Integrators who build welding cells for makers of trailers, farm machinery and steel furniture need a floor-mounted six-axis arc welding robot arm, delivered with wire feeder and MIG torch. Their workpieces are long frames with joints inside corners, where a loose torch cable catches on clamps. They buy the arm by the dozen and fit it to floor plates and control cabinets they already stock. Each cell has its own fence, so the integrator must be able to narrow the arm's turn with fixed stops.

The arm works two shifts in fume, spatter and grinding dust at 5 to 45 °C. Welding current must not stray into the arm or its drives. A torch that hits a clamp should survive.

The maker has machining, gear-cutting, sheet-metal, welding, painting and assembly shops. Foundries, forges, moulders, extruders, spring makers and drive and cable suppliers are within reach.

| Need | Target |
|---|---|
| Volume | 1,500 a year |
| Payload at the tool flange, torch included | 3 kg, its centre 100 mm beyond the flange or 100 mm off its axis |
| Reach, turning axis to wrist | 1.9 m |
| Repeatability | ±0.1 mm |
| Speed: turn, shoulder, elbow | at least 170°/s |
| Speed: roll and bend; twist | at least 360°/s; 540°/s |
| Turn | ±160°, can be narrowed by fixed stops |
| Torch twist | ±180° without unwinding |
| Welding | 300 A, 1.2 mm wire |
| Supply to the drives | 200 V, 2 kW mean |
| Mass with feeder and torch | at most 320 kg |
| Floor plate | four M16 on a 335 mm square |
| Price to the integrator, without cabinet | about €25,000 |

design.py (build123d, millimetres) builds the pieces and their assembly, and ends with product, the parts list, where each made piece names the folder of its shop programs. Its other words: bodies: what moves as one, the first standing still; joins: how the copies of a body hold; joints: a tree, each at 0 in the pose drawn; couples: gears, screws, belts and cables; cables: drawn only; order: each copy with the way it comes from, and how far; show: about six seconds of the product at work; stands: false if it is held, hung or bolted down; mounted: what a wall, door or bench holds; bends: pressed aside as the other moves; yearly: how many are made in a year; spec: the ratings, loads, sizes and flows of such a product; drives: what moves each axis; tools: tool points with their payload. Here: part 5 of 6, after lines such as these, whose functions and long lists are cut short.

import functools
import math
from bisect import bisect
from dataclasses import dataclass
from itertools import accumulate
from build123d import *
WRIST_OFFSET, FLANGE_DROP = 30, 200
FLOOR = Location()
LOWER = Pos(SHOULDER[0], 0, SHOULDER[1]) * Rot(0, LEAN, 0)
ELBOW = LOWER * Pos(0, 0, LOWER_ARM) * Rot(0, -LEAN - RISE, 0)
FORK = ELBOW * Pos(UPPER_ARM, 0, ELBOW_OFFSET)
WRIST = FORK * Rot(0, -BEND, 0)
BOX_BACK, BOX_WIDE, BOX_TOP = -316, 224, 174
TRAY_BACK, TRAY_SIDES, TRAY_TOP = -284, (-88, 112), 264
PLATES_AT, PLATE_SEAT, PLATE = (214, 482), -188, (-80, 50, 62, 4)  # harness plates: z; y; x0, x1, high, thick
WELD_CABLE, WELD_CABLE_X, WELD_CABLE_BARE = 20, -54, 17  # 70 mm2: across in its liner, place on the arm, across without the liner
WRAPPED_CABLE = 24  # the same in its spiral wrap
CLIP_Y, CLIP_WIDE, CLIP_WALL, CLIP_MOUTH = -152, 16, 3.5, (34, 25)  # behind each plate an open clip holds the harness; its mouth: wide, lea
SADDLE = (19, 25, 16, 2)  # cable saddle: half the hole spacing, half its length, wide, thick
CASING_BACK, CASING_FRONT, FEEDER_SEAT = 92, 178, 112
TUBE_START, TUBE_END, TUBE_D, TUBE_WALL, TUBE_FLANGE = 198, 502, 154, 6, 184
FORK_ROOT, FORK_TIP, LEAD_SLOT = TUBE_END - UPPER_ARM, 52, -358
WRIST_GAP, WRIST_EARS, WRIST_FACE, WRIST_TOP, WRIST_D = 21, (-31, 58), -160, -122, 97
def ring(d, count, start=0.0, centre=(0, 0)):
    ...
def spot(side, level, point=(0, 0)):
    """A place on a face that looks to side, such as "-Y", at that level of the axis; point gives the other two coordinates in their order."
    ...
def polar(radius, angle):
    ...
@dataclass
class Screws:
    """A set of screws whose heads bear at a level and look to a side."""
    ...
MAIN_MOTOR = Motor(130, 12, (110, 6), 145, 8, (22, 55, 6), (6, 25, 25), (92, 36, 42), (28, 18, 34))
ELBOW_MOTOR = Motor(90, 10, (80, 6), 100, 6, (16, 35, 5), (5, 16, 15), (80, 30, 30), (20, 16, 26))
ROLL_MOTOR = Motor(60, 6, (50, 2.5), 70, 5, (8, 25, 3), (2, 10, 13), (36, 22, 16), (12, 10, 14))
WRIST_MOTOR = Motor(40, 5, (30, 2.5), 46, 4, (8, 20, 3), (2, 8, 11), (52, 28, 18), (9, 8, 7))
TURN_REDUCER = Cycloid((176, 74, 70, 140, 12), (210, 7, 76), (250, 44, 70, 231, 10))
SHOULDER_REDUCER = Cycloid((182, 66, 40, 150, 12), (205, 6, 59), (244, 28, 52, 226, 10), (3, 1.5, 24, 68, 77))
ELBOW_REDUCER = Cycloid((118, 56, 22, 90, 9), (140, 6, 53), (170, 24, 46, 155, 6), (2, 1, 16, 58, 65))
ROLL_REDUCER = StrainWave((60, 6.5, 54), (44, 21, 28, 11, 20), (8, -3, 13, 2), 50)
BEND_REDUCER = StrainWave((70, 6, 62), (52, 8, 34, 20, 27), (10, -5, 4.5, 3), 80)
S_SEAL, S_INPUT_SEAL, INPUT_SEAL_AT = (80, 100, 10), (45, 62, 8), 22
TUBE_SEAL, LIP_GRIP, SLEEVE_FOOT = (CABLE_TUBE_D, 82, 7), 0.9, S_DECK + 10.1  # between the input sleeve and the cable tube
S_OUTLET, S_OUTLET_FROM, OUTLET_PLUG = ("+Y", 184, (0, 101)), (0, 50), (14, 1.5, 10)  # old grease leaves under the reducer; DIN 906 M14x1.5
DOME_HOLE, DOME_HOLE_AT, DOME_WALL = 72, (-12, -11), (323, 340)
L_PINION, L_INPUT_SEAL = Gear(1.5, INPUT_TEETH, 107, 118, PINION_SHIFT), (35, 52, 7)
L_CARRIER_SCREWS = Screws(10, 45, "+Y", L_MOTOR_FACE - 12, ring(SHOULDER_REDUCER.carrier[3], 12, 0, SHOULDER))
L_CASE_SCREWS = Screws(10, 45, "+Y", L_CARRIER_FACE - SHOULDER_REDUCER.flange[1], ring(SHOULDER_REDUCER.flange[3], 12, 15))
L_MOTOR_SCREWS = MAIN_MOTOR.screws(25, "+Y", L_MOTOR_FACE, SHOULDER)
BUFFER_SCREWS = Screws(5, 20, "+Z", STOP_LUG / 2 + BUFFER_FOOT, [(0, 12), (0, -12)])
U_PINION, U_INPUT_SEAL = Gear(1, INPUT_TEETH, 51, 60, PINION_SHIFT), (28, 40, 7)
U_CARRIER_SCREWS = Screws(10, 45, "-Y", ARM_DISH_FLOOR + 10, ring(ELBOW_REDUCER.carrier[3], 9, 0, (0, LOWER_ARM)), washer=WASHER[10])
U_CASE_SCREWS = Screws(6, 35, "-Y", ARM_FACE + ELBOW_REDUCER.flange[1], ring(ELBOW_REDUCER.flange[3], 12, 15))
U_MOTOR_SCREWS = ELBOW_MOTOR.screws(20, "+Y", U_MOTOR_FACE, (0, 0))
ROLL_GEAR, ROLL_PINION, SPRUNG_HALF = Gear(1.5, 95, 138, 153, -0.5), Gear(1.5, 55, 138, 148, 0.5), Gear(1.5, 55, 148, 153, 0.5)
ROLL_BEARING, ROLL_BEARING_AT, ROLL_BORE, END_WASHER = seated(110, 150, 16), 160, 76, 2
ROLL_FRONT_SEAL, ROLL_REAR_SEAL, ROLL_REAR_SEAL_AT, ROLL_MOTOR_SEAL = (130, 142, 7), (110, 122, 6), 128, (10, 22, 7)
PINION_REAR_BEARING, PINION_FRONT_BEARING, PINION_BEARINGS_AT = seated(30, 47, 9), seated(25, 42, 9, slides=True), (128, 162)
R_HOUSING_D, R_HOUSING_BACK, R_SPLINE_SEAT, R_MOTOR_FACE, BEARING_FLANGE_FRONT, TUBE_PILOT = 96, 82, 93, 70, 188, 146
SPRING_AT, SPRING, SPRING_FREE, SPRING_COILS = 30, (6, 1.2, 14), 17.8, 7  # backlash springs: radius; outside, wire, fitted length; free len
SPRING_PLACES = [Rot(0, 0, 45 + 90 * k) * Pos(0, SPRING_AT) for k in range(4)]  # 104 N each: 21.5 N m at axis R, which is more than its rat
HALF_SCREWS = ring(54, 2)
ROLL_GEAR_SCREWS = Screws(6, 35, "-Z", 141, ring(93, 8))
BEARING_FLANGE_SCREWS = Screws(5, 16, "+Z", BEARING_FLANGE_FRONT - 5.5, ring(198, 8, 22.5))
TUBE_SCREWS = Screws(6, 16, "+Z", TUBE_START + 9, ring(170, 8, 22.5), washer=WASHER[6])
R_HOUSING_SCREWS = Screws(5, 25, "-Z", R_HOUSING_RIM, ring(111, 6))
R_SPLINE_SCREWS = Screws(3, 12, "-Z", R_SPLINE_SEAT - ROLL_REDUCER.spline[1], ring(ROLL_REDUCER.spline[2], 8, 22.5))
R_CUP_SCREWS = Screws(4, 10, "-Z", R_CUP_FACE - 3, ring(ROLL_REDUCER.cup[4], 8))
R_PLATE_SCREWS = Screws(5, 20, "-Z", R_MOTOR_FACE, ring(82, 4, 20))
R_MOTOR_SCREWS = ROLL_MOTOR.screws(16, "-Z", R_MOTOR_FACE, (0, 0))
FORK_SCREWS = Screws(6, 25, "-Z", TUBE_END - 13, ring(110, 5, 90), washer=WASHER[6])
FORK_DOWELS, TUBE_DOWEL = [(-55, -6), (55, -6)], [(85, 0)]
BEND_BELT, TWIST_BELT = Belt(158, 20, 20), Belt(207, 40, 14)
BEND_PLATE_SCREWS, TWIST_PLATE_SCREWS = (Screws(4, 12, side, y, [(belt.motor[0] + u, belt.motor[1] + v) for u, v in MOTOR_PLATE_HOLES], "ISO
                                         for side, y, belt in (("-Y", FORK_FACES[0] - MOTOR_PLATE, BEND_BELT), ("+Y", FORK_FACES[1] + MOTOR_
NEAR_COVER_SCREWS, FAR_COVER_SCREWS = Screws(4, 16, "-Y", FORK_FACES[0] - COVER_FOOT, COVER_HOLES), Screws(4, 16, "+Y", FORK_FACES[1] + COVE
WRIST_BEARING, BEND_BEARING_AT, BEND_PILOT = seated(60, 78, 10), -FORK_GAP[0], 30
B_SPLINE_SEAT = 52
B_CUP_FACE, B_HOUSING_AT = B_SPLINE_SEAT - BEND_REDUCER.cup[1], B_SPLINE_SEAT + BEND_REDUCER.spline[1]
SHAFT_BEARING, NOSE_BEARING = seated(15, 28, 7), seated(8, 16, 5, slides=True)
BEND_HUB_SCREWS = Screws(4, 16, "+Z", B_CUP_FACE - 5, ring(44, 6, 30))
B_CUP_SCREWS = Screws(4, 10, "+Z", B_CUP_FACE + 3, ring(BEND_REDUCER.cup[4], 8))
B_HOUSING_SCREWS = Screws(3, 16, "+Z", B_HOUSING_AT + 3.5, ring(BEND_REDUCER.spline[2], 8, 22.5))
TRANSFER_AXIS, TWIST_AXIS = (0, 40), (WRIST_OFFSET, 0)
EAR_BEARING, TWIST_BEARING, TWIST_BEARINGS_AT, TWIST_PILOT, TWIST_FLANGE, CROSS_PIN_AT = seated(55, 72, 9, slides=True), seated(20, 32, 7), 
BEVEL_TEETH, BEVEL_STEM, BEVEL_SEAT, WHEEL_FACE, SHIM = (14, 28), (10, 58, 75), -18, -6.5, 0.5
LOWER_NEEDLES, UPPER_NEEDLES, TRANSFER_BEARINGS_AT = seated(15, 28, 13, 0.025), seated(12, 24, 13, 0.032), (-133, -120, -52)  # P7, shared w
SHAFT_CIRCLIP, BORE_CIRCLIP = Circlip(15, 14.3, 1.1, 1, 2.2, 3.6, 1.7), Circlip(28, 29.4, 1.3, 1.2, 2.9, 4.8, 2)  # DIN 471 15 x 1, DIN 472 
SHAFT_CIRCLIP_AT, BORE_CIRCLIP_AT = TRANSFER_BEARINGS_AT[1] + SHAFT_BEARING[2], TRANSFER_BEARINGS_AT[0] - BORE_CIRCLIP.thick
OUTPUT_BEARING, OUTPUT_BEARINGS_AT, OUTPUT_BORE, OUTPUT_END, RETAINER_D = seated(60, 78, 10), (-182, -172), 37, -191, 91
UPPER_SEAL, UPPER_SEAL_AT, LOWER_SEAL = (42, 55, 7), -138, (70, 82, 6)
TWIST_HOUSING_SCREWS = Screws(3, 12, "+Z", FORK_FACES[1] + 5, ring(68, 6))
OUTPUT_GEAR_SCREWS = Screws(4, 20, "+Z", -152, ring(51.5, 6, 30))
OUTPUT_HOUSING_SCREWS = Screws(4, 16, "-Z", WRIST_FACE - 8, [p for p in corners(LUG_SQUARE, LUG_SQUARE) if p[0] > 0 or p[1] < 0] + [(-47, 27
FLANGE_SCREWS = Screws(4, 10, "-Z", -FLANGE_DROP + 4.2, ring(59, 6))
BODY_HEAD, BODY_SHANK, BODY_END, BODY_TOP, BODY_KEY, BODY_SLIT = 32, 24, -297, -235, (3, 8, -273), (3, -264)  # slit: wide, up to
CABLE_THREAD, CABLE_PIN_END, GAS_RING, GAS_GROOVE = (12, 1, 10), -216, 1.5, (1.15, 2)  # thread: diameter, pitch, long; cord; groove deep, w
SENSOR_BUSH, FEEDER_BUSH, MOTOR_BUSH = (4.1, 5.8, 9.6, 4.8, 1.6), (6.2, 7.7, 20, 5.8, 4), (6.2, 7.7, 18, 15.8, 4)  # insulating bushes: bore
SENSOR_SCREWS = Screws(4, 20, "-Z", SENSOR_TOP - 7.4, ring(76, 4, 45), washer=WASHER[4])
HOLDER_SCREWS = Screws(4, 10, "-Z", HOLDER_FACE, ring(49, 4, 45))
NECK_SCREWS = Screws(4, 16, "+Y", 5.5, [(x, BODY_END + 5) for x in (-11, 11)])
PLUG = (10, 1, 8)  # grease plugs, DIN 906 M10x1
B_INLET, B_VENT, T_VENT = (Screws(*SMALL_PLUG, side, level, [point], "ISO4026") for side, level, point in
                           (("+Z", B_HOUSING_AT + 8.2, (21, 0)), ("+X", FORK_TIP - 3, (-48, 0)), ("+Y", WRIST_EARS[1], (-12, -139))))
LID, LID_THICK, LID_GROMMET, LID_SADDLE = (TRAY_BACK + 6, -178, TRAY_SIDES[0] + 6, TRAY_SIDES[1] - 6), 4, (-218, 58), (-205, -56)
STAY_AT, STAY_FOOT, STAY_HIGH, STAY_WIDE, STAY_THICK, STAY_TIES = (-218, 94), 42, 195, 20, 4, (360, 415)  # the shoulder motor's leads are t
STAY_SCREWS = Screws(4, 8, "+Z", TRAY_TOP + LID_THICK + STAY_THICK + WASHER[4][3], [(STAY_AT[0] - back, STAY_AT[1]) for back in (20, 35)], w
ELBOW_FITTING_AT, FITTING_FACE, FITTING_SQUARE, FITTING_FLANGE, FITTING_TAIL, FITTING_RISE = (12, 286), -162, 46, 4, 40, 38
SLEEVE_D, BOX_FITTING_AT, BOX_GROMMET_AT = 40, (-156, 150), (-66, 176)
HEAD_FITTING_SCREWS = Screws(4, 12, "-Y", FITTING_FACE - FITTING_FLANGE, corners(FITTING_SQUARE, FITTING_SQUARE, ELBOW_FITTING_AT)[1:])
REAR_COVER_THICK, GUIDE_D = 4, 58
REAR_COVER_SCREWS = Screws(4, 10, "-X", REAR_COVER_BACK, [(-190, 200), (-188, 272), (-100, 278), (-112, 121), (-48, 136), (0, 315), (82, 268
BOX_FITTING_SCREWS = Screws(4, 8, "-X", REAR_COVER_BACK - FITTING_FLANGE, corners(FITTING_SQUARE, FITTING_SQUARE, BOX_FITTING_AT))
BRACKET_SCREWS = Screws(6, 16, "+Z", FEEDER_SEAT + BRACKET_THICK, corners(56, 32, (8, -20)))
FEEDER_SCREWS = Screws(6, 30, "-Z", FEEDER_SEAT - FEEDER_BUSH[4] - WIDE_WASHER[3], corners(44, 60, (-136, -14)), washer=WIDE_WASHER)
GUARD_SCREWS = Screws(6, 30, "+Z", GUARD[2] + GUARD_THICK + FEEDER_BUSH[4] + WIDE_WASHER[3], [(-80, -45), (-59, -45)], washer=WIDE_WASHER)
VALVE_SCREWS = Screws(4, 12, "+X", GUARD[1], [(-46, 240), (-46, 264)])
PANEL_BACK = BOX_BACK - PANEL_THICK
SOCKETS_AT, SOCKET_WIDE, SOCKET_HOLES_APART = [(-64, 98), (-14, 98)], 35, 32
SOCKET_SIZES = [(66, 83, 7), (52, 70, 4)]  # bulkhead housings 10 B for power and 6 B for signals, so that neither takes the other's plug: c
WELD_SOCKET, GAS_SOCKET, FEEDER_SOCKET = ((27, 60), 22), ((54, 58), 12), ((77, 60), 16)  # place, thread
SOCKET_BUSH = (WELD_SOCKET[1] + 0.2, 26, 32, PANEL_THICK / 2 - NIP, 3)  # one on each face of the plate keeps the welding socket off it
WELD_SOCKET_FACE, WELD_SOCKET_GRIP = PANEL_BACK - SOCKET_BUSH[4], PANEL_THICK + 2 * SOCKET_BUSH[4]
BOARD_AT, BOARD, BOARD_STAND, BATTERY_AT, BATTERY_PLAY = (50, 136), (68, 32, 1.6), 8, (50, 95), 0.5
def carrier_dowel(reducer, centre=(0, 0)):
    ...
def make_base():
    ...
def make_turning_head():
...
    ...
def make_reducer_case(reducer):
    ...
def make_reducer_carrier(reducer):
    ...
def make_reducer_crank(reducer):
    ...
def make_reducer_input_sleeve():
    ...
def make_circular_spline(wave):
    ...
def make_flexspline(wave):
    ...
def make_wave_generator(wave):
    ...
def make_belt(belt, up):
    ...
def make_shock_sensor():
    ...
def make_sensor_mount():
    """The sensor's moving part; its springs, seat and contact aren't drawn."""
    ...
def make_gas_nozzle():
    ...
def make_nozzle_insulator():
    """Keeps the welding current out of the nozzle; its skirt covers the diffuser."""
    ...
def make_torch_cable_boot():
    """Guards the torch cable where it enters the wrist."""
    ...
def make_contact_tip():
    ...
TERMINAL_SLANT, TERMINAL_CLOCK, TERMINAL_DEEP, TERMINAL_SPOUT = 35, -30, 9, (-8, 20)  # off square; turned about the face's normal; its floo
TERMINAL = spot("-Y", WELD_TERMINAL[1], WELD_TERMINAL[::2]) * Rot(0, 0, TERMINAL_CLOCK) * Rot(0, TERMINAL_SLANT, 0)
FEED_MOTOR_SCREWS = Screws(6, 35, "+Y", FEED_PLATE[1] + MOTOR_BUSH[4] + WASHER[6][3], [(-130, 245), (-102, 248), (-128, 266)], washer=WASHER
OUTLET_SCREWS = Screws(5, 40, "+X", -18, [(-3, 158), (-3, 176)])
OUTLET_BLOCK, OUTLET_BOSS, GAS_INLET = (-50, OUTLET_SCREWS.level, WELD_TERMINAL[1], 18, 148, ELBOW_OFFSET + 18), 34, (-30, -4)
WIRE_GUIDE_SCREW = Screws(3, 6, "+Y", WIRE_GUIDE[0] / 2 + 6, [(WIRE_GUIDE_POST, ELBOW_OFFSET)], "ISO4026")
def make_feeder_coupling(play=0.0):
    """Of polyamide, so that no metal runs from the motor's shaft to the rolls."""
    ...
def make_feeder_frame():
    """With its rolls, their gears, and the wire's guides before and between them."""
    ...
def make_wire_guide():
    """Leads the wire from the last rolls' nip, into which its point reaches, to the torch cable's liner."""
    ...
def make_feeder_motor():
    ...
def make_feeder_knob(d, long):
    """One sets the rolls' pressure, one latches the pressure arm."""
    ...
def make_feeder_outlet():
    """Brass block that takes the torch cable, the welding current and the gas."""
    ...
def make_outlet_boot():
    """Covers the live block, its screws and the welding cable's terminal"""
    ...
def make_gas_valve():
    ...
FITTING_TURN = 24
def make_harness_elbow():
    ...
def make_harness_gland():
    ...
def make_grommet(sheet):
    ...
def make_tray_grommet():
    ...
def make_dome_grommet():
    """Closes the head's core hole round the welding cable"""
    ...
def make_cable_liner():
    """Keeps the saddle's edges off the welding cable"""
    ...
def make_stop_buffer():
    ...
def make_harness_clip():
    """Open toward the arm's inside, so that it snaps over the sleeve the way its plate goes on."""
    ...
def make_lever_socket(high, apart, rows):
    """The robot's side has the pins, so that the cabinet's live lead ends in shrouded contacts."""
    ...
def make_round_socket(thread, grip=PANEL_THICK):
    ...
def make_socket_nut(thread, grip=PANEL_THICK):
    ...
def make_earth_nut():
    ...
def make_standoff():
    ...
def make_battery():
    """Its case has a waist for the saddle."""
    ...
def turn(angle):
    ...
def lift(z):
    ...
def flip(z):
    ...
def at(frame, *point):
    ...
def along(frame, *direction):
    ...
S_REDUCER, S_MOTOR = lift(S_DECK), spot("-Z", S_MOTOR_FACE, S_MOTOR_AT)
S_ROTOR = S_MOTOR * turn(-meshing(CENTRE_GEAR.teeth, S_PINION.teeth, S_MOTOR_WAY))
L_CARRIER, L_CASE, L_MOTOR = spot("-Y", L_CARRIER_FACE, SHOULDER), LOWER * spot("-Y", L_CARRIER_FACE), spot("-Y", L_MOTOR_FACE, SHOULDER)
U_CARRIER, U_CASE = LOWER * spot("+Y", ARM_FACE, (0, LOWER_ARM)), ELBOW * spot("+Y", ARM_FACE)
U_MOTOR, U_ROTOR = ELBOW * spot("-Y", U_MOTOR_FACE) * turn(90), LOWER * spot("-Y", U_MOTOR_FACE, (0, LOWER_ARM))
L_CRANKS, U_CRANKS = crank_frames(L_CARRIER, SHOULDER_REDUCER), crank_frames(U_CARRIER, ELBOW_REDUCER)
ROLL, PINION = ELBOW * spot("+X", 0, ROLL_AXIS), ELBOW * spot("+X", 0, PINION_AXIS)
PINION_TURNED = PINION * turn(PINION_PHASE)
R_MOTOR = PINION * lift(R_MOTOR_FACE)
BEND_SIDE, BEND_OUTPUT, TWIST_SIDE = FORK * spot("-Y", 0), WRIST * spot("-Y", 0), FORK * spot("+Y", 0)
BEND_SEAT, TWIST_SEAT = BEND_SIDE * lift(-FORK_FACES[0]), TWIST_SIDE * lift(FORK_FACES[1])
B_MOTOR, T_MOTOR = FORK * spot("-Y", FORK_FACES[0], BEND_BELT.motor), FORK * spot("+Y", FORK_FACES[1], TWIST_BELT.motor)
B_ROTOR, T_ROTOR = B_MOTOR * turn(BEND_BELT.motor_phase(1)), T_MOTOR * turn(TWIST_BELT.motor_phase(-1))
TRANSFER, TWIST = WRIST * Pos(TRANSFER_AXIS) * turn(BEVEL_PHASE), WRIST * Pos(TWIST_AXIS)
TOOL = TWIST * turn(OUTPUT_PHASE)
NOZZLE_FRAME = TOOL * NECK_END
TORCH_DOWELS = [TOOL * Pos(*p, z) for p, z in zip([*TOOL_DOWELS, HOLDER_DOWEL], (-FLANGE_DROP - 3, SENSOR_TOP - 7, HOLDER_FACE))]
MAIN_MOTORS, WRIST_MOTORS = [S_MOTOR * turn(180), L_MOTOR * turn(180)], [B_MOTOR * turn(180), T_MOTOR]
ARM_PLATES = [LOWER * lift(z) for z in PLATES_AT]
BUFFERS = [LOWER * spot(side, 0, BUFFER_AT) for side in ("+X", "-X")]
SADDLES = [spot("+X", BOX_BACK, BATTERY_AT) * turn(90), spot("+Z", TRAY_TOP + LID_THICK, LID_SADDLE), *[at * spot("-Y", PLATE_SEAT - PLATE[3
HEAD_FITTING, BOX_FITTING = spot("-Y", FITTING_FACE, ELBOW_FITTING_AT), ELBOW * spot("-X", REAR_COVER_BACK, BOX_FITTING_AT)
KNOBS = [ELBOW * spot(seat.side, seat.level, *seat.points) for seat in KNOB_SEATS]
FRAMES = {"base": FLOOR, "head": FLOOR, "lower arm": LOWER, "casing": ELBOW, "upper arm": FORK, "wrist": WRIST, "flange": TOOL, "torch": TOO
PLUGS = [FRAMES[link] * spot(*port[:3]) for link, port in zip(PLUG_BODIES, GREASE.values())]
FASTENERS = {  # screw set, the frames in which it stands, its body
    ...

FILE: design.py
    "Stay screw": (STAY_SCREWS, [FLOOR], "head"),
    "Harness elbow screw": (HEAD_FITTING_SCREWS, [FLOOR], "head"),
    "L carrier screw": (L_CARRIER_SCREWS, [FLOOR], "head"),
    "L case screw": (L_CASE_SCREWS, [LOWER], "lower arm"),
    "L input screw": (INPUT_SCREWS[1], [L_MOTOR], "L rotor"),
    "L motor screw": (L_MOTOR_SCREWS, [FLOOR], "head"),
    "Harness plate screw": (PLATE_SCREWS, [LOWER], "lower arm"),
    "Arm saddle screw": (ARM_SADDLE_SCREWS, ARM_PLATES, "lower arm"),
    "U carrier screw": (U_CARRIER_SCREWS, [LOWER], "lower arm"),
    "U case screw": (U_CASE_SCREWS, [ELBOW], "casing"),
    "U input screw": (INPUT_SCREWS[2], [U_ROTOR], "U rotor"),
    "U motor screw": (U_MOTOR_SCREWS, [ELBOW], "casing"),
    "Roll gear screw": (ROLL_GEAR_SCREWS, [ROLL], "upper arm"),
    "Bearing flange screw": (BEARING_FLANGE_SCREWS, [ROLL], "casing"),
    "R housing screw": (R_HOUSING_SCREWS, [PINION], "casing"),
    "R spline screw": (R_SPLINE_SCREWS, [PINION], "casing"),
    "R flexspline screw": (R_CUP_SCREWS, [PINION_TURNED], "R pinion"),
    "R wave screw": (Screws(3, 8, "+Z", R_SPLINE_SEAT - R_MOTOR_FACE - ROLL_REDUCER.hub[1] + END_WASHER, [(0, 0)]), [R_MOTOR], "R rotor"),
    "R plate screw": (R_PLATE_SCREWS, [PINION], "casing"),
    "R motor screw": (R_MOTOR_SCREWS, [PINION], "casing"),
    "Elbow cover screw": (REAR_COVER_SCREWS, [ELBOW], "casing"),
    "Guide screw": (GUIDE_SCREWS, [ROLL], "casing"),
    "Harness gland screw": (BOX_FITTING_SCREWS, [ELBOW], "casing"),
    "Bracket screw": (BRACKET_SCREWS, [ELBOW], "casing"),
    "Feeder screw": (FEEDER_SCREWS, [ELBOW], "casing"),
    "Feed motor screw": (FEED_MOTOR_SCREWS, [ELBOW], "casing"),
    "Outlet screw": (OUTLET_SCREWS, [ELBOW], "casing"),
    "Wire guide screw": (WIRE_GUIDE_SCREW, [ELBOW], "casing"),
    "Valve bracket screw": (GUARD_SCREWS, [ELBOW], "casing"),
    "Valve screw": (VALVE_SCREWS, [ELBOW], "casing"),
    "Tube screw": (TUBE_SCREWS, [ROLL], "upper arm"),
    "Fork screw": (FORK_SCREWS, [ROLL], "upper arm"),
    "B motor screw": (WRIST_MOTOR_SCREWS, [B_MOTOR], "upper arm"),
    "T motor screw": (WRIST_MOTOR_SCREWS, [T_MOTOR], "upper arm"),
    "B plate screw": (BEND_PLATE_SCREWS, [FORK], "upper arm"),
    "T plate screw": (TWIST_PLATE_SCREWS, [FORK], "upper arm"),
    "B motor pulley screw": (PULLEY_SCREW, [B_ROTOR], "B rotor"),
    "T motor pulley screw": (PULLEY_SCREW, [T_ROTOR], "T rotor"),
    "B pulley screw": (PULLEY_SCREW, [BEND_SEAT], "B input"),
    "T pulley screw": (PULLEY_SCREW, [TWIST_SEAT], "T input"),
    "Bend hub screw": (BEND_HUB_SCREWS, [BEND_OUTPUT], "wrist"),
    "B flexspline screw": (B_CUP_SCREWS, [BEND_OUTPUT], "wrist"),
    "B housing screw": (B_HOUSING_SCREWS, [BEND_SIDE], "upper arm"),
    "T housing screw": (TWIST_HOUSING_SCREWS, [TWIST_SIDE], "upper arm"),
    "Bend cover screw": (NEAR_COVER_SCREWS, [FORK], "upper arm"),
    "Twist cover screw": (FAR_COVER_SCREWS, [FORK], "upper arm"),
    "Bevel wheel screw": (WHEEL_SCREW, [TRANSFER], "T transfer"),
    "Output gear screw": (OUTPUT_GEAR_SCREWS, [TOOL], "flange"),
    "Output housing screw": (OUTPUT_HOUSING_SCREWS, [TWIST], "wrist"),
    "Tool flange screw": (FLANGE_SCREWS, [TOOL], "flange"),
    "Sensor screw": (SENSOR_SCREWS, [TOOL], "flange"),
    "Holder screw": (HOLDER_SCREWS, [TOOL], "torch"),
    "Torch neck screw": (NECK_SCREWS, [TOOL], "torch"),
    "Buffer screw": (BUFFER_SCREWS, BUFFERS, "lower arm"),
    "Clip screw": (CLIP_SCREW, ARM_PLATES, "lower arm"),
    "B inlet plug": (B_INLET, [BEND_SIDE], "upper arm"),
    "B vent plug": (B_VENT, [FORK], "upper arm"),
    "T vent plug": (T_VENT, [WRIST], "wrist"),
}
PAINTED_OVER = ["U carrier screw", "U case screw", "L case screw", "Bearing flange screw", "Tube screw", "Bend cover screw", "Twist cover screw", "Output housing screw"]


def screw_places(name):
    screws, frames, _ = FASTENERS[name]
    return [frame * place for frame in frames for place in screws.places()]


def fitted(name):
    screws = FASTENERS[name][0]
    return each(screw_places(name), make_screw(screws.standard, screws.size, screws.length))


def washers(name):
    _, bore, outside, thick = FASTENERS[name][0].washer
    return each([place * lift(-thick) for place in screw_places(name)], make_sleeve(outside, bore, 0, thick))


def bush_places(name, bush):
    return [place * lift(-FASTENERS[name][0].washer[3] - bush[4]) for place in screw_places(name)]


def each(places, piece):
    return [place * piece for place in places]


if __name__ == "__main__":
    output_bearings = [TWIST * lift(OUTPUT_BEARINGS_AT[0]), TWIST * flip(OUTPUT_TOP)]
    twist_bearings = [TWIST_SIDE * lift(y) for y in TWIST_BEARINGS_AT]
    carriers = [(S_REDUCER, TURN_REDUCER), (L_CARRIER, SHOULDER_REDUCER), (U_CARRIER, ELBOW_REDUCER)]
    assembly = Compound(children=[
        FLOOR * make_base(),  # Base-1
        FLOOR * make_connector_plate(),  # Connector plate-1
        spot("-X", PANEL_BACK, SOCKETS_AT[0]) * make_lever_socket(*SOCKET_SIZES[0]),  # Lever socket-1
        spot("-X", PANEL_BACK, SOCKETS_AT[1]) * make_lever_socket(*SOCKET_SIZES[1]),  # Signal socket-1
        spot("-X", WELD_SOCKET_FACE, WELD_SOCKET[0]) * make_round_socket(WELD_SOCKET[1], WELD_SOCKET_GRIP),  # Welding socket-1
        spot("-X", WELD_SOCKET_FACE, WELD_SOCKET[0]) * make_socket_nut(WELD_SOCKET[1], WELD_SOCKET_GRIP),  # Welding socket nut-1
        *each([spot("-X", PANEL_BACK, WELD_SOCKET[0]), spot("+X", BOX_BACK, WELD_SOCKET[0])], make_insulating_washer(*SOCKET_BUSH)),  # Socket bush
        spot("-X", PANEL_BACK, GAS_SOCKET[0]) * make_round_socket(GAS_SOCKET[1]),  # Gas coupling-1
        spot("-X", PANEL_BACK, GAS_SOCKET[0]) * make_socket_nut(GAS_SOCKET[1]),  # Gas coupling nut-1
        spot("-X", PANEL_BACK, FEEDER_SOCKET[0]) * make_round_socket(FEEDER_SOCKET[1]),  # Feeder socket-1
        spot("-X", PANEL_BACK, FEEDER_SOCKET[0]) * make_socket_nut(FEEDER_SOCKET[1]),  # Feeder socket nut-1
        *each([spot("+X", BOX_BACK, p) for p in BOARD_SCREWS.points], make_standoff()),  # Standoff
        spot("+X", BOX_BACK, *EARTH_SCREW.points) * make_earth_nut(),  # Earth nut-1
        spot("+X", BOX_BACK + BOARD_STAND, BOARD_AT) * make_battery_board(),  # Battery board-1
        spot("+Y", BATTERY_AT[0], (BOX_BACK + WELD_CABLE / 2, BATTERY_AT[1])) * make_battery(),  # Battery-1
        *each(SADDLES, make_cable_saddle()),  # Cable saddle
        FLOOR * make_cable_tube(),  # Cable tube-1
        *each([frame * Pos(*carrier_dowel(reducer)[0], -10) for frame, reducer in carriers], make_diamond_pin(8, 20, 10)),  # Carrier dowel
        S_REDUCER * make_reducer_carrier(TURN_REDUCER),  # S reducer carrier-1
        S_REDUCER * make_reducer_case(TURN_REDUCER),  # S reducer case-1
        FLOOR * make_reducer_input_sleeve(),  # S reducer input-1
        S_REDUCER * lift(groove_level(TURN_REDUCER)) * make_o_ring(TURN_REDUCER),  # S O-ring-1
        FLOOR * make_centre_gear(),  # Centre gear-1
        flip(230) * make_seal(*S_SEAL),  # S centre seal-1
        flip(SLEEVE_FOOT + TUBE_SEAL[2]) * make_seal(*TUBE_SEAL, LIP_GRIP),  # S tube seal-1
        FLOOR * make_turning_head(),  # Turning head-1
        *each(MAIN_MOTORS, make_motor_stator(MAIN_MOTOR)),  # Main motor stator
        *each(MAIN_MOTORS, make_motor_brake(MAIN_MOTOR)),  # Main motor brake
        *each(MAIN_MOTORS, make_motor_encoder(MAIN_MOTOR)),  # Main motor encoder
        *each(MAIN_MOTORS, make_motor_plugs(MAIN_MOTOR)),  # Main motor plugs
        *each([S_ROTOR, L_MOTOR], make_motor_rotor(MAIN_MOTOR)),  # Main motor rotor
        *each([S_ROTOR, L_MOTOR], make_key(MAIN_MOTOR.shaft[0], MAIN_MOTOR.key)),  # Main key
        S_ROTOR * make_s_input_gear(),  # S input gear-1
        S_MOTOR * lift(INPUT_SEAL_AT) * make_seal(*S_INPUT_SEAL),  # S input seal-1
        FLOOR * make_tray_lid(),  # Tray lid-1
        FLOOR * make_lead_stay(),  # Lead stay-1
        spot("+Z", TRAY_TOP, LID_GROMMET) * make_tray_grommet(),  # Tray grommet-1
        Pos(DOME_HOLE_AT) * make_dome_grommet(),  # Dome grommet-1
        ELBOW * spot("-X", CASING_BACK, BOX_GROMMET_AT) * make_grommet(REAR_COVER_THICK),  # Grommet-1
        *each([saddle * spot("+Y", 0, (0, WELD_CABLE / 2)) for saddle in SADDLES[1:]], make_cable_liner()),  # Cable liner
        HEAD_FITTING * make_harness_elbow(),  # Harness elbow-1
        L_MOTOR * make_l_input_gear(),  # L input gear-1
        L_MOTOR * lift(INPUT_SEAL_AT) * make_seal(*L_INPUT_SEAL),  # L input seal-1
        L_CARRIER * make_reducer_carrier(SHOULDER_REDUCER),  # L reducer carrier-1
        L_CASE * make_reducer_case(SHOULDER_REDUCER),  # L reducer case-1
        *each(L_CRANKS, make_reducer_crank(SHOULDER_REDUCER)),  # L reducer crank
        L_CASE * lift(groove_level(SHOULDER_REDUCER)) * make_o_ring(SHOULDER_REDUCER),  # L O-ring-1
        LOWER * make_lower_arm(),  # Lower arm-1
        *each(ARM_PLATES, make_harness_plate()),  # Harness plate
        *each(ARM_PLATES, make_harness_clip()),  # Harness clip
        *each(BUFFERS, make_stop_buffer()),  # Stop buffer
        U_CARRIER * make_reducer_carrier(ELBOW_REDUCER),  # U reducer carrier-1
        U_CASE * make_reducer_case(ELBOW_REDUCER),  # U reducer case-1
        *each(U_CRANKS, make_reducer_crank(ELBOW_REDUCER)),  # U reducer crank
        U_CASE * lift(groove_level(ELBOW_REDUCER)) * make_o_ring(ELBOW_REDUCER),  # U O-ring-1
        ELBOW * make_elbow_casing(),  # Elbow casing-1
        U_MOTOR * make_motor_stator(ELBOW_MOTOR),  # Elbow motor stator-1
        U_MOTOR * make_motor_brake(ELBOW_MOTOR),  # Elbow motor brake-1
        U_MOTOR * make_motor_encoder(ELBOW_MOTOR),  # Elbow motor encoder-1
        U_MOTOR * make_motor_plugs(ELBOW_MOTOR),  # Elbow motor plugs-1
        U_ROTOR * make_motor_rotor(ELBOW_MOTOR),  # Elbow motor rotor-1
        U_ROTOR * make_key(ELBOW_MOTOR.shaft[0], ELBOW_MOTOR.key),  # Elbow key-1
        U_ROTOR * make_u_input_gear(),  # U input gear-1
        U_MOTOR * lift(INPUT_SEAL_AT) * make_seal(*U_INPUT_SEAL),  # U input seal-1
        ROLL * make_roll_shaft(),  # Roll shaft-1
        ROLL * make_roll_gear(),  # Roll gear-1
        ROLL * make_bearing_flange(),  # Bearing flange-1
        ROLL * lift(ROLL_BEARING_AT) * make_inner_ring(*ROLL_BEARING),  # Roll bearing inner-1
        ROLL * lift(ROLL_BEARING_AT) * make_outer_ring(*ROLL_BEARING),  # Roll bearing outer-1
        ROLL * flip(BEARING_FLANGE_FRONT) * make_seal(*ROLL_FRONT_SEAL),  # Roll front seal-1
        ROLL * lift(ROLL_REAR_SEAL_AT) * make_seal(*ROLL_REAR_SEAL),  # Roll rear seal-1
        PINION_TURNED * make_roll_pinion(),  # Roll pinion-1

        PINION_TURNED * make_sprung_pinion_half(),  # Sprung pinion half-1
        *each([PINION_TURNED * place * spot("+X", -SPRING[2] / 2, (0, ROLL_PINION.end)) for place in SPRING_PLACES], make_backlash_spring()),  # Backlash spring
        *each([PINION_TURNED * Pos(*p, SPRUNG_HALF.end + 0.1) for p in HALF_SCREWS], make_shoulder_screw()),  # Shoulder screw
        PINION * lift(PINION_BEARINGS_AT[0]) * make_inner_ring(*PINION_REAR_BEARING),  # Pinion rear bearing inner-1
        PINION * lift(PINION_BEARINGS_AT[0]) * make_outer_ring(*PINION_REAR_BEARING),  # Pinion rear bearing outer-1
        PINION * lift(PINION_BEARINGS_AT[1]) * make_inner_ring(*PINION_FRONT_BEARING),  # Pinion front bearing inner-1
        PINION * lift(PINION_BEARINGS_AT[1]) * make_outer_ring(*PINION_FRONT_BEARING),  # Pinion front bearing outer-1
        PINION * make_roll_reducer_housing(),  # Roll reducer housing-1
        PINION * flip(R_SPLINE_SEAT) * make_circular_spline(ROLL_REDUCER),  # R circular spline-1
        PINION_TURNED * flip(R_SPLINE_SEAT) * make_flexspline(ROLL_REDUCER),  # R flexspline-1
        PINION * flip(R_SPLINE_SEAT) * make_wave_generator(ROLL_REDUCER),  # R wave generator-1
        *each([PINION * lift(R_SPLINE_SEAT - ROLL_REDUCER.hub[1]), TRANSFER * lift(WHEEL_FACE)], make_end_washer()),  # End washer
        PINION * make_roll_motor_plate(),  # Roll motor plate-1
        PINION * lift(R_SEAL_AT) * make_seal(*ROLL_MOTOR_SEAL),  # Roll motor seal-1
        R_MOTOR * turn(180) * make_motor_stator(ROLL_MOTOR),  # Roll motor stator-1
        R_MOTOR * turn(180) * make_motor_brake(ROLL_MOTOR),  # Roll motor brake-1
        R_MOTOR * turn(180) * make_motor_encoder(ROLL_MOTOR),  # Roll motor encoder-1
        R_MOTOR * turn(180) * make_motor_plugs(ROLL_MOTOR),  # Roll motor plugs-1
        R_MOTOR * make_motor_rotor(ROLL_MOTOR),  # Roll motor rotor-1
        R_MOTOR * make_key(ROLL_MOTOR.shaft[0], ROLL_MOTOR.key),  # Roll key-1
        ELBOW * make_elbow_cover(),  # Elbow cover-1
        ROLL * make_torch_cable_guide(),  # Torch cable guide-1
        BOX_FITTING * make_harness_gland(),  # Harness gland-1
        ROLL * make_extension_tube(),  # Extension tube-1
        ROLL * Pos(*TUBE_DOWEL[0], TUBE_START - 7) * make_dowel(5, 12),  # Tube dowel-1
        ROLL * Pos(*FORK_DOWELS[0], TUBE_END - 7) * make_dowel(6, 16),  # Fork dowel-1
        ROLL * Pos(FORK_DOWELS[1]) * flip(TUBE_END + 9) * make_diamond_pin(6, 16, 7),  # Fork diamond pin-1
        FORK * make_fork(),  # Fork-1
        FORK * make_lead_seal(),  # Lead seal-1
        *each(WRIST_MOTORS, make_motor_stator(WRIST_MOTOR)),  # Wrist motor stator
        *each(WRIST_MOTORS, make_motor_brake(WRIST_MOTOR)),  # Wrist motor brake
        *each(WRIST_MOTORS, make_motor_encoder(WRIST_MOTOR)),  # Wrist motor encoder
        *each(WRIST_MOTORS, make_motor_plugs(WRIST_MOTOR)),  # Wrist motor plugs
        *each([B_ROTOR, T_ROTOR], make_motor_rotor(WRIST_MOTOR)),  # Wrist motor rotor
        *each([B_MOTOR, T_MOTOR], make_wrist_motor_plate()),  # Wrist motor plate
        *each([B_ROTOR, T_ROTOR, BEND_SEAT, TWIST_SEAT, TRANSFER * lift(WHEEL_KEY[2] - WRIST_MOTOR.key[2])], make_key(8, WRIST_MOTOR.key)),  # Small key
        *each([B_ROTOR, BEND_SEAT], make_bend_pulley()),  # Bend pulley
        T_ROTOR * make_twist_motor_pulley(),  # Twist motor pulley-1
        TWIST_SEAT * make_twist_pulley(),  # Twist pulley-1
        *each([B_ROTOR, BEND_SEAT, TWIST_SEAT], make_rim_washer()),  # Rim washer
        T_ROTOR * make_flywheel(),  # Flywheel-1
        BEND_SEAT * make_belt(BEND_BELT, 1),  # Bend belt-1
        TWIST_SEAT * make_belt(TWIST_BELT, -1),  # Twist belt-1
        FORK * make_bend_cover(),  # Bend cover-1
        FORK * make_twist_cover(),  # Twist cover-1
        BEND_SIDE * lift(BEND_BEARING_AT) * make_inner_ring(*WRIST_BEARING),  # Wrist bearing inner-1
        BEND_SIDE * lift(BEND_BEARING_AT) * make_outer_ring(*WRIST_BEARING),  # Wrist bearing outer-1
        BEND_OUTPUT * make_bend_hub(),  # Bend hub-1
        BEND_SIDE * lift(BEND_SHAFT.start) * make_inner_ring(*NOSE_BEARING),  # Nose bearing inner-1
        BEND_SIDE * lift(BEND_SHAFT.start) * make_outer_ring(*NOSE_BEARING),  # Nose bearing outer-1
        BEND_SIDE * lift(B_SPLINE_SEAT) * make_circular_spline(BEND_REDUCER),  # B circular spline-1
        BEND_OUTPUT * lift(B_SPLINE_SEAT) * make_flexspline(BEND_REDUCER),  # B flexspline-1
        BEND_SIDE * lift(B_SPLINE_SEAT) * make_wave_generator(BEND_REDUCER),  # B wave generator-1
        BEND_SIDE * make_bend_input_shaft(),  # Bend input shaft-1
        BEND_SIDE * make_key(BEND_REDUCER.hub[0], WAVE_KEY),  # Wave key-1
        BEND_SIDE * lift(B_HOUSING_AT) * make_inner_ring(*SHAFT_BEARING),  # Shaft bearing inner-1
        BEND_SIDE * lift(B_HOUSING_AT) * make_outer_ring(*SHAFT_BEARING),  # Shaft bearing outer-1
        BEND_SIDE * make_bend_input_housing(),  # Bend input housing-1
        WRIST * make_wrist_body(),  # Wrist body-1
        TWIST_SIDE * lift(TWIST_HOUSING.start) * make_inner_ring(*EAR_BEARING),  # Ear bearing inner-1
        TWIST_SIDE * lift(TWIST_HOUSING.start) * make_outer_ring(*EAR_BEARING),  # Ear bearing outer-1
        TWIST_SIDE * make_twist_shim(),  # Twist shim-1
        TWIST_SIDE * make_twist_input_housing(),  # Twist input housing-1
        *each(twist_bearings, make_inner_ring(*TWIST_BEARING)),  # Twist bearing inner
        *each(twist_bearings, make_outer_ring(*TWIST_BEARING)),  # Twist bearing outer
        TWIST_SIDE * make_twist_input_shaft(),  # Twist input shaft-1
        TWIST_SIDE * flip(TRANSFER_AXIS[1]) * make_bevel_pinion(),  # Bevel pinion-1
        TWIST_SIDE * spot("+X", 0, (0, CROSS_PIN_AT)) * make_sleeve(3, 1.8, -9, 9),  # Cross pin-1
        TRANSFER * make_bevel_wheel(),  # Bevel wheel-1
        TRANSFER * make_transfer_shaft(),  # Transfer shaft-1
        TRANSFER * make_ring_spacer(),  # Ring spacer-1
        TRANSFER * make_sleeve(14, 8.1, BEVEL_SEAT - SHIM, BEVEL_SEAT),  # Wheel shim-1
        TWIST_SIDE * make_sleeve(26, 20.1, TWIST_BEARINGS_AT[0] - SHIM, TWIST_BEARINGS_AT[0]),  # Pinion shim-1
        TRANSFER * lift(TRANSFER_BEARINGS_AT[1]) * make_inner_ring(*SHAFT_BEARING),  # Transfer bearing inner-1
        TRANSFER * lift(TRANSFER_BEARINGS_AT[1]) * make_outer_ring(*SHAFT_BEARING),  # Transfer bearing outer-1
        TRANSFER * lift(SHAFT_CIRCLIP_AT) * make_circlip(SHAFT_CIRCLIP),  # Shaft circlip-1
        TRANSFER * lift(BORE_CIRCLIP_AT) * make_circlip(BORE_CIRCLIP),  # Bore circlip-1
        TRANSFER * lift(TRANSFER_BEARINGS_AT[0]) * make_inner_ring(*LOWER_NEEDLES),  # Lower needle bearing inner-1
        TRANSFER * lift(TRANSFER_BEARINGS_AT[0]) * make_outer_ring(*LOWER_NEEDLES),  # Lower needle bearing outer-1
        TRANSFER * lift(TRANSFER_BEARINGS_AT[2]) * make_needle_ring(12, 16),  # Upper needle bearing inner-1
        TRANSFER * lift(TRANSFER_BEARINGS_AT[2]) * make_needle_ring(16.06, 24),  # Upper needle bearing outer-1
        *each(output_bearings, make_inner_ring(*OUTPUT_BEARING)),  # Output bearing inner
        *each(output_bearings, make_outer_ring(*OUTPUT_BEARING, RING_FLOOR)),  # Output bearing outer
        TOOL * make_twist_output_gear(),  # Twist output gear-1
        TOOL * make_hollow_shaft(),  # Hollow shaft-1
        TWIST * make_bearing_retainer(),  # Bearing retainer-1
        TWIST * make_output_housing(),  # Output housing-1
        TWIST * flip(UPPER_SEAL_AT) * make_seal(*UPPER_SEAL),  # Output upper seal-1
        TWIST * lift(OUTPUT_END) * make_seal(*LOWER_SEAL),  # Output lower seal-1
        TOOL * Pos(FLANGE_DOWEL[0]) * flip(FLANGE_BACK + 6) * turn(90) * make_diamond_pin(4, 10, 4),  # Flange dowel-1
        TOOL * make_tool_flange(),  # Tool flange-1
        *each(PLUGS, make_grease_plug(*PLUG)),  # Grease plug
        spot(*S_OUTLET) * make_grease_plug(*OUTLET_PLUG),  # Outlet plug-1
        TOOL * make_torch_insulator(),  # Torch insulator-1
        TOOL * make_shock_sensor(),  # Shock sensor-1
        TOOL * make_sensor_mount(),  # Sensor mount-1
        *each([TOOL * spot("-Z", SENSOR_SCREWS.seat + SENSOR_BUSH[4], p) for p in SENSOR_SCREWS.points], make_insulating_washer(*SENSOR_BUSH)),  # Sensor bush
        *each(TORCH_DOWELS, make_dowel(4, 10)),  # Torch dowel
        TOOL * make_torch_holder(),  # Torch holder-1
        TOOL * make_torch_cap(),  # Torch cap-1
        TOOL * make_torch_body(),  # Torch body-1
        TOOL * Rot(0, 0, 90) * make_key(BODY_SHANK, BODY_KEY),  # Torch key-1
        TOOL * make_torch_cable_pin(),  # Torch cable pin-1
        *each([TOOL * lift(z) for z in (NECK_RING_AT, BODY_TOP + GAS_GROOVE[0] / 2)], make_gas_ring()),  # Gas O-ring
        TOOL * make_torch_neck(),  # Torch neck-1
        TOOL * NECK_PIN * make_dowel(BODY_SLIT[0], 6),  # Neck pin-1
        TOOL * make_neck_jacket(),  # Neck jacket-1
        NOZZLE_FRAME * make_gas_diffuser(),  # Gas diffuser-1
        NOZZLE_FRAME * make_contact_tip(),  # Contact tip-1
        NOZZLE_FRAME * make_gas_nozzle(),  # Gas nozzle-1
        NOZZLE_FRAME * make_nozzle_insulator(),  # Nozzle insulator-1
        TWIST * make_torch_cable_boot(),  # Torch cable boot-1
        ELBOW * make_feeder_bracket(),  # Feeder bracket-1
        ELBOW * make_feeder_insulator(),  # Feeder insulator-1
        *each(bush_places("Feeder screw", FEEDER_BUSH) + bush_places("Valve bracket screw", FEEDER_BUSH), make_insulating_washer(*FEEDER_BUSH)),  # Insulating washer
        *each(bush_places("Feed motor screw", MOTOR_BUSH), make_insulating_washer(*MOTOR_BUSH)),  # Motor bush
        ELBOW * make_motor_insulator(),  # Motor insulator-1
        ELBOW * make_valve_insulator(),  # Valve insulator-1
        ELBOW * make_feeder_coupling(),  # Feeder coupling-1
        ROLL * make_wire_guide(),  # Wire guide-1
        ELBOW * make_outlet_boot(),  # Outlet boot-1
        ELBOW * make_feeder_frame(),  # Feeder frame-1
        ELBOW * make_feeder_motor(),  # Feeder motor-1
        KNOBS[0] * make_feeder_knob(22, 70),  # Pressure knob-1
        KNOBS[1] * make_feeder_knob(18, 34),  # Latch knob-1
        ELBOW * make_feeder_outlet(),  # Feeder outlet-1
        ELBOW * make_valve_bracket(),  # Valve bracket-1
        ELBOW * make_gas_valve(),  # Gas valve-1
        *fitted("Connector plate screw"),  # Connector plate screw
        *fitted("Socket screw"),  # Socket screw
        *fitted("Earth screw"),  # Earth screw
        *fitted("Board screw"),  # Board screw
        *fitted("Battery saddle screw"),  # Battery saddle screw
        *fitted("S carrier screw"),  # S carrier screw
        *fitted("S case screw"),  # S case screw
        *fitted("Centre gear screw"),  # Centre gear screw
        *fitted("S input screw"),  # S input screw
        *fitted("S motor screw"),  # S motor screw
        *fitted("Lid screw"),  # Lid screw
        *fitted("Lid saddle screw"),  # Lid saddle screw
        *fitted("Stay screw"),  # Stay screw
        *fitted("Harness elbow screw"),  # Harness elbow screw
        *fitted("L carrier screw"),  # L carrier screw
        *fitted("L case screw"),  # L case screw
        *fitted("L input screw"),  # L input screw
        *fitted("L motor screw"),  # L motor screw
        *fitted("Harness plate screw"),  # Harness plate screw
        *fitted("Arm saddle screw"),  # Arm saddle screw
        *fitted("U carrier screw"),  # U carrier screw
        *fitted("U case screw"),  # U case screw
        *fitted("U input screw"),  # U input screw
        *fitted("U motor screw"),  # U motor screw
        *fitted("Roll gear screw"),  # Roll gear screw
        *fitted("Bearing flange screw"),  # Bearing flange screw
        *fitted("R housing screw"),  # R housing screw
        *fitted("R spline screw"),  # R spline screw
        *fitted("R flexspline screw"),  # R flexspline screw
        *fitted("R wave screw"),  # R wave screw
        *fitted("R plate screw"),  # R plate screw
        *fitted("R motor screw"),  # R motor screw
        *fitted("Elbow cover screw"),  # Elbow cover screw
        *fitted("Guide screw"),  # Guide screw
        *fitted("Harness gland screw"),  # Harness gland screw
        *fitted("Bracket screw"),  # Bracket screw
        *fitted("Feeder screw"),  # Feeder screw
        *fitted("Feed motor screw"),  # Feed motor screw
        *fitted("Outlet screw"),  # Outlet screw
        *fitted("Wire guide screw"),  # Wire guide screw
        *fitted("Valve bracket screw"),  # Valve bracket screw
        *fitted("Valve screw"),  # Valve screw
        *fitted("Tube screw"),  # Tube screw
        *fitted("Fork screw"),  # Fork screw
        *fitted("B motor screw"),  # B motor screw
        *fitted("T motor screw"),  # T motor screw
        *fitted("B plate screw"),  # B plate screw
        *fitted("T plate screw"),  # T plate screw
        *fitted("B motor pulley screw"),  # B motor pulley screw
        *fitted("T motor pulley screw"),  # T motor pulley screw
        *fitted("B pulley screw"),  # B pulley screw
        *fitted("T pulley screw"),  # T pulley screw
        *fitted("Bend hub screw"),  # Bend hub screw
        *fitted("B flexspline screw"),  # B flexspline screw
        *fitted("B housing screw"),  # B housing screw
        *fitted("T housing screw"),  # T housing screw
        *fitted("Bend cover screw"),  # Bend cover screw
        *fitted("Twist cover screw"),  # Twist cover screw
        *fitted("Bevel wheel screw"),  # Bevel wheel screw
        *fitted("Output gear screw"),  # Output gear screw
        *fitted("Output housing screw"),  # Output housing screw
        *fitted("Tool flange screw"),  # Tool flange screw
        *fitted("Sensor screw"),  # Sensor screw
        *fitted("Holder screw"),  # Holder screw
        *fitted("Buffer screw"),  # Buffer screw
        *fitted("Clip screw"),  # Clip screw
        *fitted("B inlet plug"),  # B inlet plug
        *fitted("B vent plug"),  # B vent plug
        *fitted("T vent plug"),  # T vent plug
        *fitted("Torch neck screw"),  # Torch neck screw
        *washers("Lid saddle screw"),  # Lid saddle washer
        *washers("Stay screw"),  # Stay washer
        *washers("U carrier screw"),  # U carrier washer
        *washers("Tube screw"),  # Tube washer
        *washers("Fork screw"),  # Fork washer
        *washers("Feeder screw"),  # Feeder washer
        *washers("Feed motor screw"),  # Feed motor washer
        *washers("Valve bracket screw"),  # Valve bracket washer
        *washers("Sensor screw"),  # Sensor washer
    ])


# ---------------------------------------------------------------- cables

def route(link, *points, frame=None):
    """Points of a cable's way on one link: (x, y, z), followed by the heading where that is fixed."""
    frame = frame or FRAMES[link]
    return [(link, Vector(at(frame, *p[:3])), Vector(along(frame, *p[3:])).normalized() if p[3:] else None) for p in points]


def headed(points):
    """Each free point takes the heading of the arc through its neighbours."""
    places = [p for _, p, _ in points]
    arcs = [((b - a).normalized() * (c - b).length + (c - b).normalized() * (b - a).length).normalized() for a, b, c in zip(places, places[1:], places[2:])]
    return [(link, p, arcs[k - 1] if heading is None else heading) for k, (link, p, heading) in enumerate(points)]


def loom(points, count, radius):
    """The ways of so many leads that lie round one way."""
    ways, side = [[] for _ in range(count)], Vector(0, 1, 1)
    for link, p, heading in headed(points):
        side = (side - heading * side.dot(heading)).normalized()
        for lead, (u, v) in zip(ways, ring(2 * radius, count)):
            lead.append((link, p + side * u + heading.cross(side) * v, heading))
    return ways


def plug(link, frame, motor, k):
    return route(link, (*motor.plug_ends()[k], -1, 0, 0), frame=frame)


def socket(y, z, deep=20):
    return route("base", (PANEL_BACK + deep, y, z, 1, 0, 0))


def tail(link, frame, k, count, way):
    return route(link, (*ring(20, count)[k], -16, 0, 0, way), frame=frame)


def cable(d, *routes, finish="black rubber"):
    return {"d": d, "finish": finish, "through": [[link, [round(v, 2) for v in p], [round(v, 4) for v in heading]] for link, p, heading in headed(sum(routes, []))]}


UP, DOWN, AHEAD, BACK = (0, 0, 1), (0, 0, -1), (1, 0, 0), (-1, 0, 0)
(POWER_Y, SOCKET_Z), (SIGNAL_Y, _) = SOCKETS_AT
MOTOR_LOOM = loom(route("base", (-190, -30, 66, 1, 0.2, -0.25), (-62, 14, 42), (-6, 16, 100, *UP))
                  + route("head", (-6, 16, 236, *UP), (-54, 16, 280), (-140, -12, 251, -1, -0.3, -0.15), (-186, -22, 242, -1, 0, -0.15), (-222, 14, 227), (*LID_GROMMET, TRAY_TOP, *UP)), 4, 6.5)
ARM_LOOM = loom(route("base", (-190, 30, 74, 1, 0, -0.2), (-45, -4, 28), (15, -6, 100, *UP)) + route("head", (15, -6, 234, *UP), (ELBOW_FITTING_AT[0], -62, ELBOW_FITTING_AT[1], 0, -1, 0)), 4, 7.5)
ELBOW_LOOM = loom(route("casing", (140, -164, 190, *UP), (128, -136, 226), (118, -102, 220), (92, -68, 180, -0.9, 0.3, -0.4)), 7, 7)
WRIST_LOOM = loom(route("casing", (148, -172, 196, *UP), (126, -140, 244), (108, -66, 256), (111, -8, 255, 0.4, 1, -0.2), (142, 12, 244, *AHEAD))
                  + route("upper arm", (-640, 0, 34, *AHEAD)), 5, 3.8)
WRIST_LEADS = [(WRIST_MOTORS[0], 0, -19), (WRIST_MOTORS[0], 1, 28), (WRIST_MOTORS[1], 0, 20), (WRIST_MOTORS[1], 1, -27)]  # motor, plug, y beside the torch cable
SADDLE_Y, SADDLE_Z = PLATE_SEAT - PLATE[3] - WELD_CABLE / 2, TRAY_TOP + LID_THICK + WELD_CABLE / 2


def torch_way(y):
    """It sags in the tube and bows over axis B between the prongs. From the feeder to the wrist that makes 1125, where B asks for 1099 at most; toward the ends of B's range the bow grows."""
    bow = route("upper arm", (-640, y, -45, *AHEAD), (-420, y, 0, *AHEAD), (-185, y, 42, *AHEAD), (-78, y, 40, *AHEAD), (-4, y, 6, 0.66, 0, -0.75))
    return bow + route("wrist", (WRIST_OFFSET, y, WRIST_TOP + 12, *DOWN)) + route("flange", (0, y, INSULATOR.start, *DOWN))


def wrist_lead(frame, k, beside):
    y = at(frame, *WRIST_MOTOR.plug_ends()[k])[1]
    return route("upper arm", (-490, beside, -8, *AHEAD), (LEAD_SLOT - 14, y, -5, *AHEAD), (LEAD_SLOT, y, LEAD_SEAL_AT + LEAD_SEAL_THICK / 2, *DOWN)) + plug("upper arm", frame, WRIST_MOTOR, k)


def from_gland(k):
    return tail("casing", BOX_FITTING, k, 12, -1) + (ELBOW_LOOM + WRIST_LOOM)[k]


# Rails, all from the cabinets through the base's sockets; the cabinet's stop button and contactor cut the drives and let the brakes fall in:
#   power socket: six servo amplifiers, 200 V three-phase (peak S, L 28 A on three poles a phase, U 11 A on two, R, B, T 3 A), six brake outputs 24 V 0.5 A, and earth
#   signal socket: six serial encoder inputs, 5 V 1 A; the battery board keeps their counts with 3.6 V while the cabinet is off
#   feeder socket: feeder drive 24 V 4 A, gas valve output 24 V 0.2 A, shock sensor input 24 V; welding socket: 350 A, 36 V, which returns through the work
# S and L motor, brake and encoder: their own power and encoder leads, through the tube on axis S and the tray.
# U, R, B, T motor, brake and encoder, feeder, valve, shock sensor and gas: four trunks to the harness elbow, the sleeve through the lower arm, then their own leads from the gland.
# The feed motor and the valve have two-core 24 V leads and no earth; their cases are insulated from the feed plate, so that the welding circuit meets neither them nor the arm.
# Each servomotor's power lead carries earth to its case and link; the base's earth core has a stud of its own. Lugs, ties and the wire's conduit from its drum aren't drawn
CABLES = [
    cable(9, socket(POWER_Y, SOCKET_Z - 22), MOTOR_LOOM[0], plug("head", MAIN_MOTORS[0], MAIN_MOTOR, 0)),
    cable(6, socket(SIGNAL_Y, SOCKET_Z - 22), MOTOR_LOOM[1], route("head", (-188, 84, 345)), plug("head", MAIN_MOTORS[0], MAIN_MOTOR, 1)),
    cable(9, socket(POWER_Y, SOCKET_Z - 8), MOTOR_LOOM[2], route("head", (-212, 70, 315), *[(STAY_AT[0] + 4.5, STAY_AT[1] - 5, z, *UP) for z in STAY_TIES], (-180, 84, 472), (-90, 70, 505, *AHEAD)), plug("head", MAIN_MOTORS[1], MAIN_MOTOR, 0)),
    cable(6, socket(SIGNAL_Y, SOCKET_Z - 8), MOTOR_LOOM[3], route("head", *[(STAY_AT[0] + 3, STAY_AT[1] + 4, z, *UP) for z in STAY_TIES], (-180, 102, 472), (-90, 118, 505, 1, 0.2, 0)), plug("head", MAIN_MOTORS[1], MAIN_MOTOR, 1)),
    *[cable(d, start, lead, tail("head", HEAD_FITTING, k, 4, 1)) for k, (lead, d, start) in enumerate(zip(ARM_LOOM, (12, 8, 9, 7), (
        socket(POWER_Y, SOCKET_Z + 8), socket(*GAS_SOCKET[0], 22), socket(SIGNAL_Y, SOCKET_Z + 4), socket(*FEEDER_SOCKET[0], 22))))],
    # the sleeve is a limp woven guard, in which the four trunks (12, 9, 8 and 7) lie loose. Its loops, 463 and 551 long, keep R120 from L -75 to 100 and U -40 to 80;
    # at the ranges' ends they close to R83, which is 7 diameters of the thickest trunk
    cable(SLEEVE_D, route("head", (*polar(26, math.radians(FITTING_RISE)), FITTING_TURN + 2, *polar(1, math.radians(FITTING_RISE)), 0), frame=HEAD_FITTING),
          route("head", (116, -212, 391), (137, -216, 482)),
          route("lower arm", (9, -195, 66), *[(0, CLIP_Y, z, *UP) for z in PLATES_AT], (-21, -191, 605), (-56, -213, 676), (-75, -214, 758), (-42, -186, 857)),
          route("casing", (0, 0, 18, *DOWN), frame=BOX_FITTING)),
    cable(7, from_gland(0), route("casing", (56, -40, 150), (8, 26, 134), (-6, 68, 110)), plug("casing", U_MOTOR, ELBOW_MOTOR, 0)),
    cable(5, from_gland(1), route("casing", (46, -42, 156), (-6, 30, 136), (-22, 100, 120)), plug("casing", U_MOTOR, ELBOW_MOTOR, 1)),
    cable(5, from_gland(2), route("casing", (52, -30, 166)), plug("casing", R_MOTOR * turn(180), ROLL_MOTOR, 0)),
    cable(4, from_gland(3), route("casing", (20, -30, 160)), plug("casing", R_MOTOR * turn(180), ROLL_MOTOR, 1)),
    cable(7, from_gland(4), route("casing", (-20, -72, 176), (-90, -76, 128), (-160, -74, 118), (-230, -70, 140), (-244, -70, 205), (-200, -66, 256), (-160, -58, 260, *AHEAD))),
    cable(4, from_gland(5), route("casing", (0, -80, 190), (-56, -84, 236), (-64, -61, 252, 0, 1, 0))),
    cable(8, from_gland(6), route("casing", (20, -84, 176), (-26, -96, 216), (-30, -62, 244, 0, 1, 0))),
    cable(8, route("casing", (-30, -30, 264, 0, 1, 0), (*GAS_INLET, OUTLET_BLOCK[5], *DOWN))),
    *[cable(WRIST_LEAD, from_gland(7 + k), wrist_lead(*lead)) for k, lead in enumerate(WRIST_LEADS)],
    # the welding cable's loop between lid and arm is 776 long, where L's range asks for under 700 with its bends
    cable(WELD_CABLE_BARE, socket(*WELD_SOCKET[0], 22 + SOCKET_BUSH[4]), route("base", (-190, 2, 50), (-80, -12, 30, *AHEAD), (-14, -12, 98, *UP)),
          route("head", (*DOME_HOLE_AT, DOME_WALL[1], *UP), (-75, 30, 419), (-177, 66, 354), *[(LID_SADDLE[0], LID_SADDLE[1] + way * SADDLE[2], SADDLE_Z, 0, -1, 0) for way in (1, -1)],
                (-180, -233, 272), (-69, -328, 298), (35, -366, 405), (54, -308, 507)),
          route("lower arm", *[(WELD_CABLE_X, SADDLE_Y, z, *UP) for z in (PLATES_AT[0] - SADDLE[2], PLATES_AT[1] + SADDLE[2])])),
    # in its spiral wrap it loops outside the sleeve, and passes under the gland to the feeder
    cable(WRAPPED_CABLE, route("lower arm", (WELD_CABLE_X, SADDLE_Y - 2, PLATES_AT[1] + SADDLE[2], *UP), (-48, -251, 600), (1, -340, 675), (55, -362, 762)),
          route("casing", (66, -284, 96), (63, -148, 113)), route("casing", (0, 0, -TERMINAL_DEEP, *DOWN), frame=ELBOW * TERMINAL), finish="#b8bab2 plastic"),
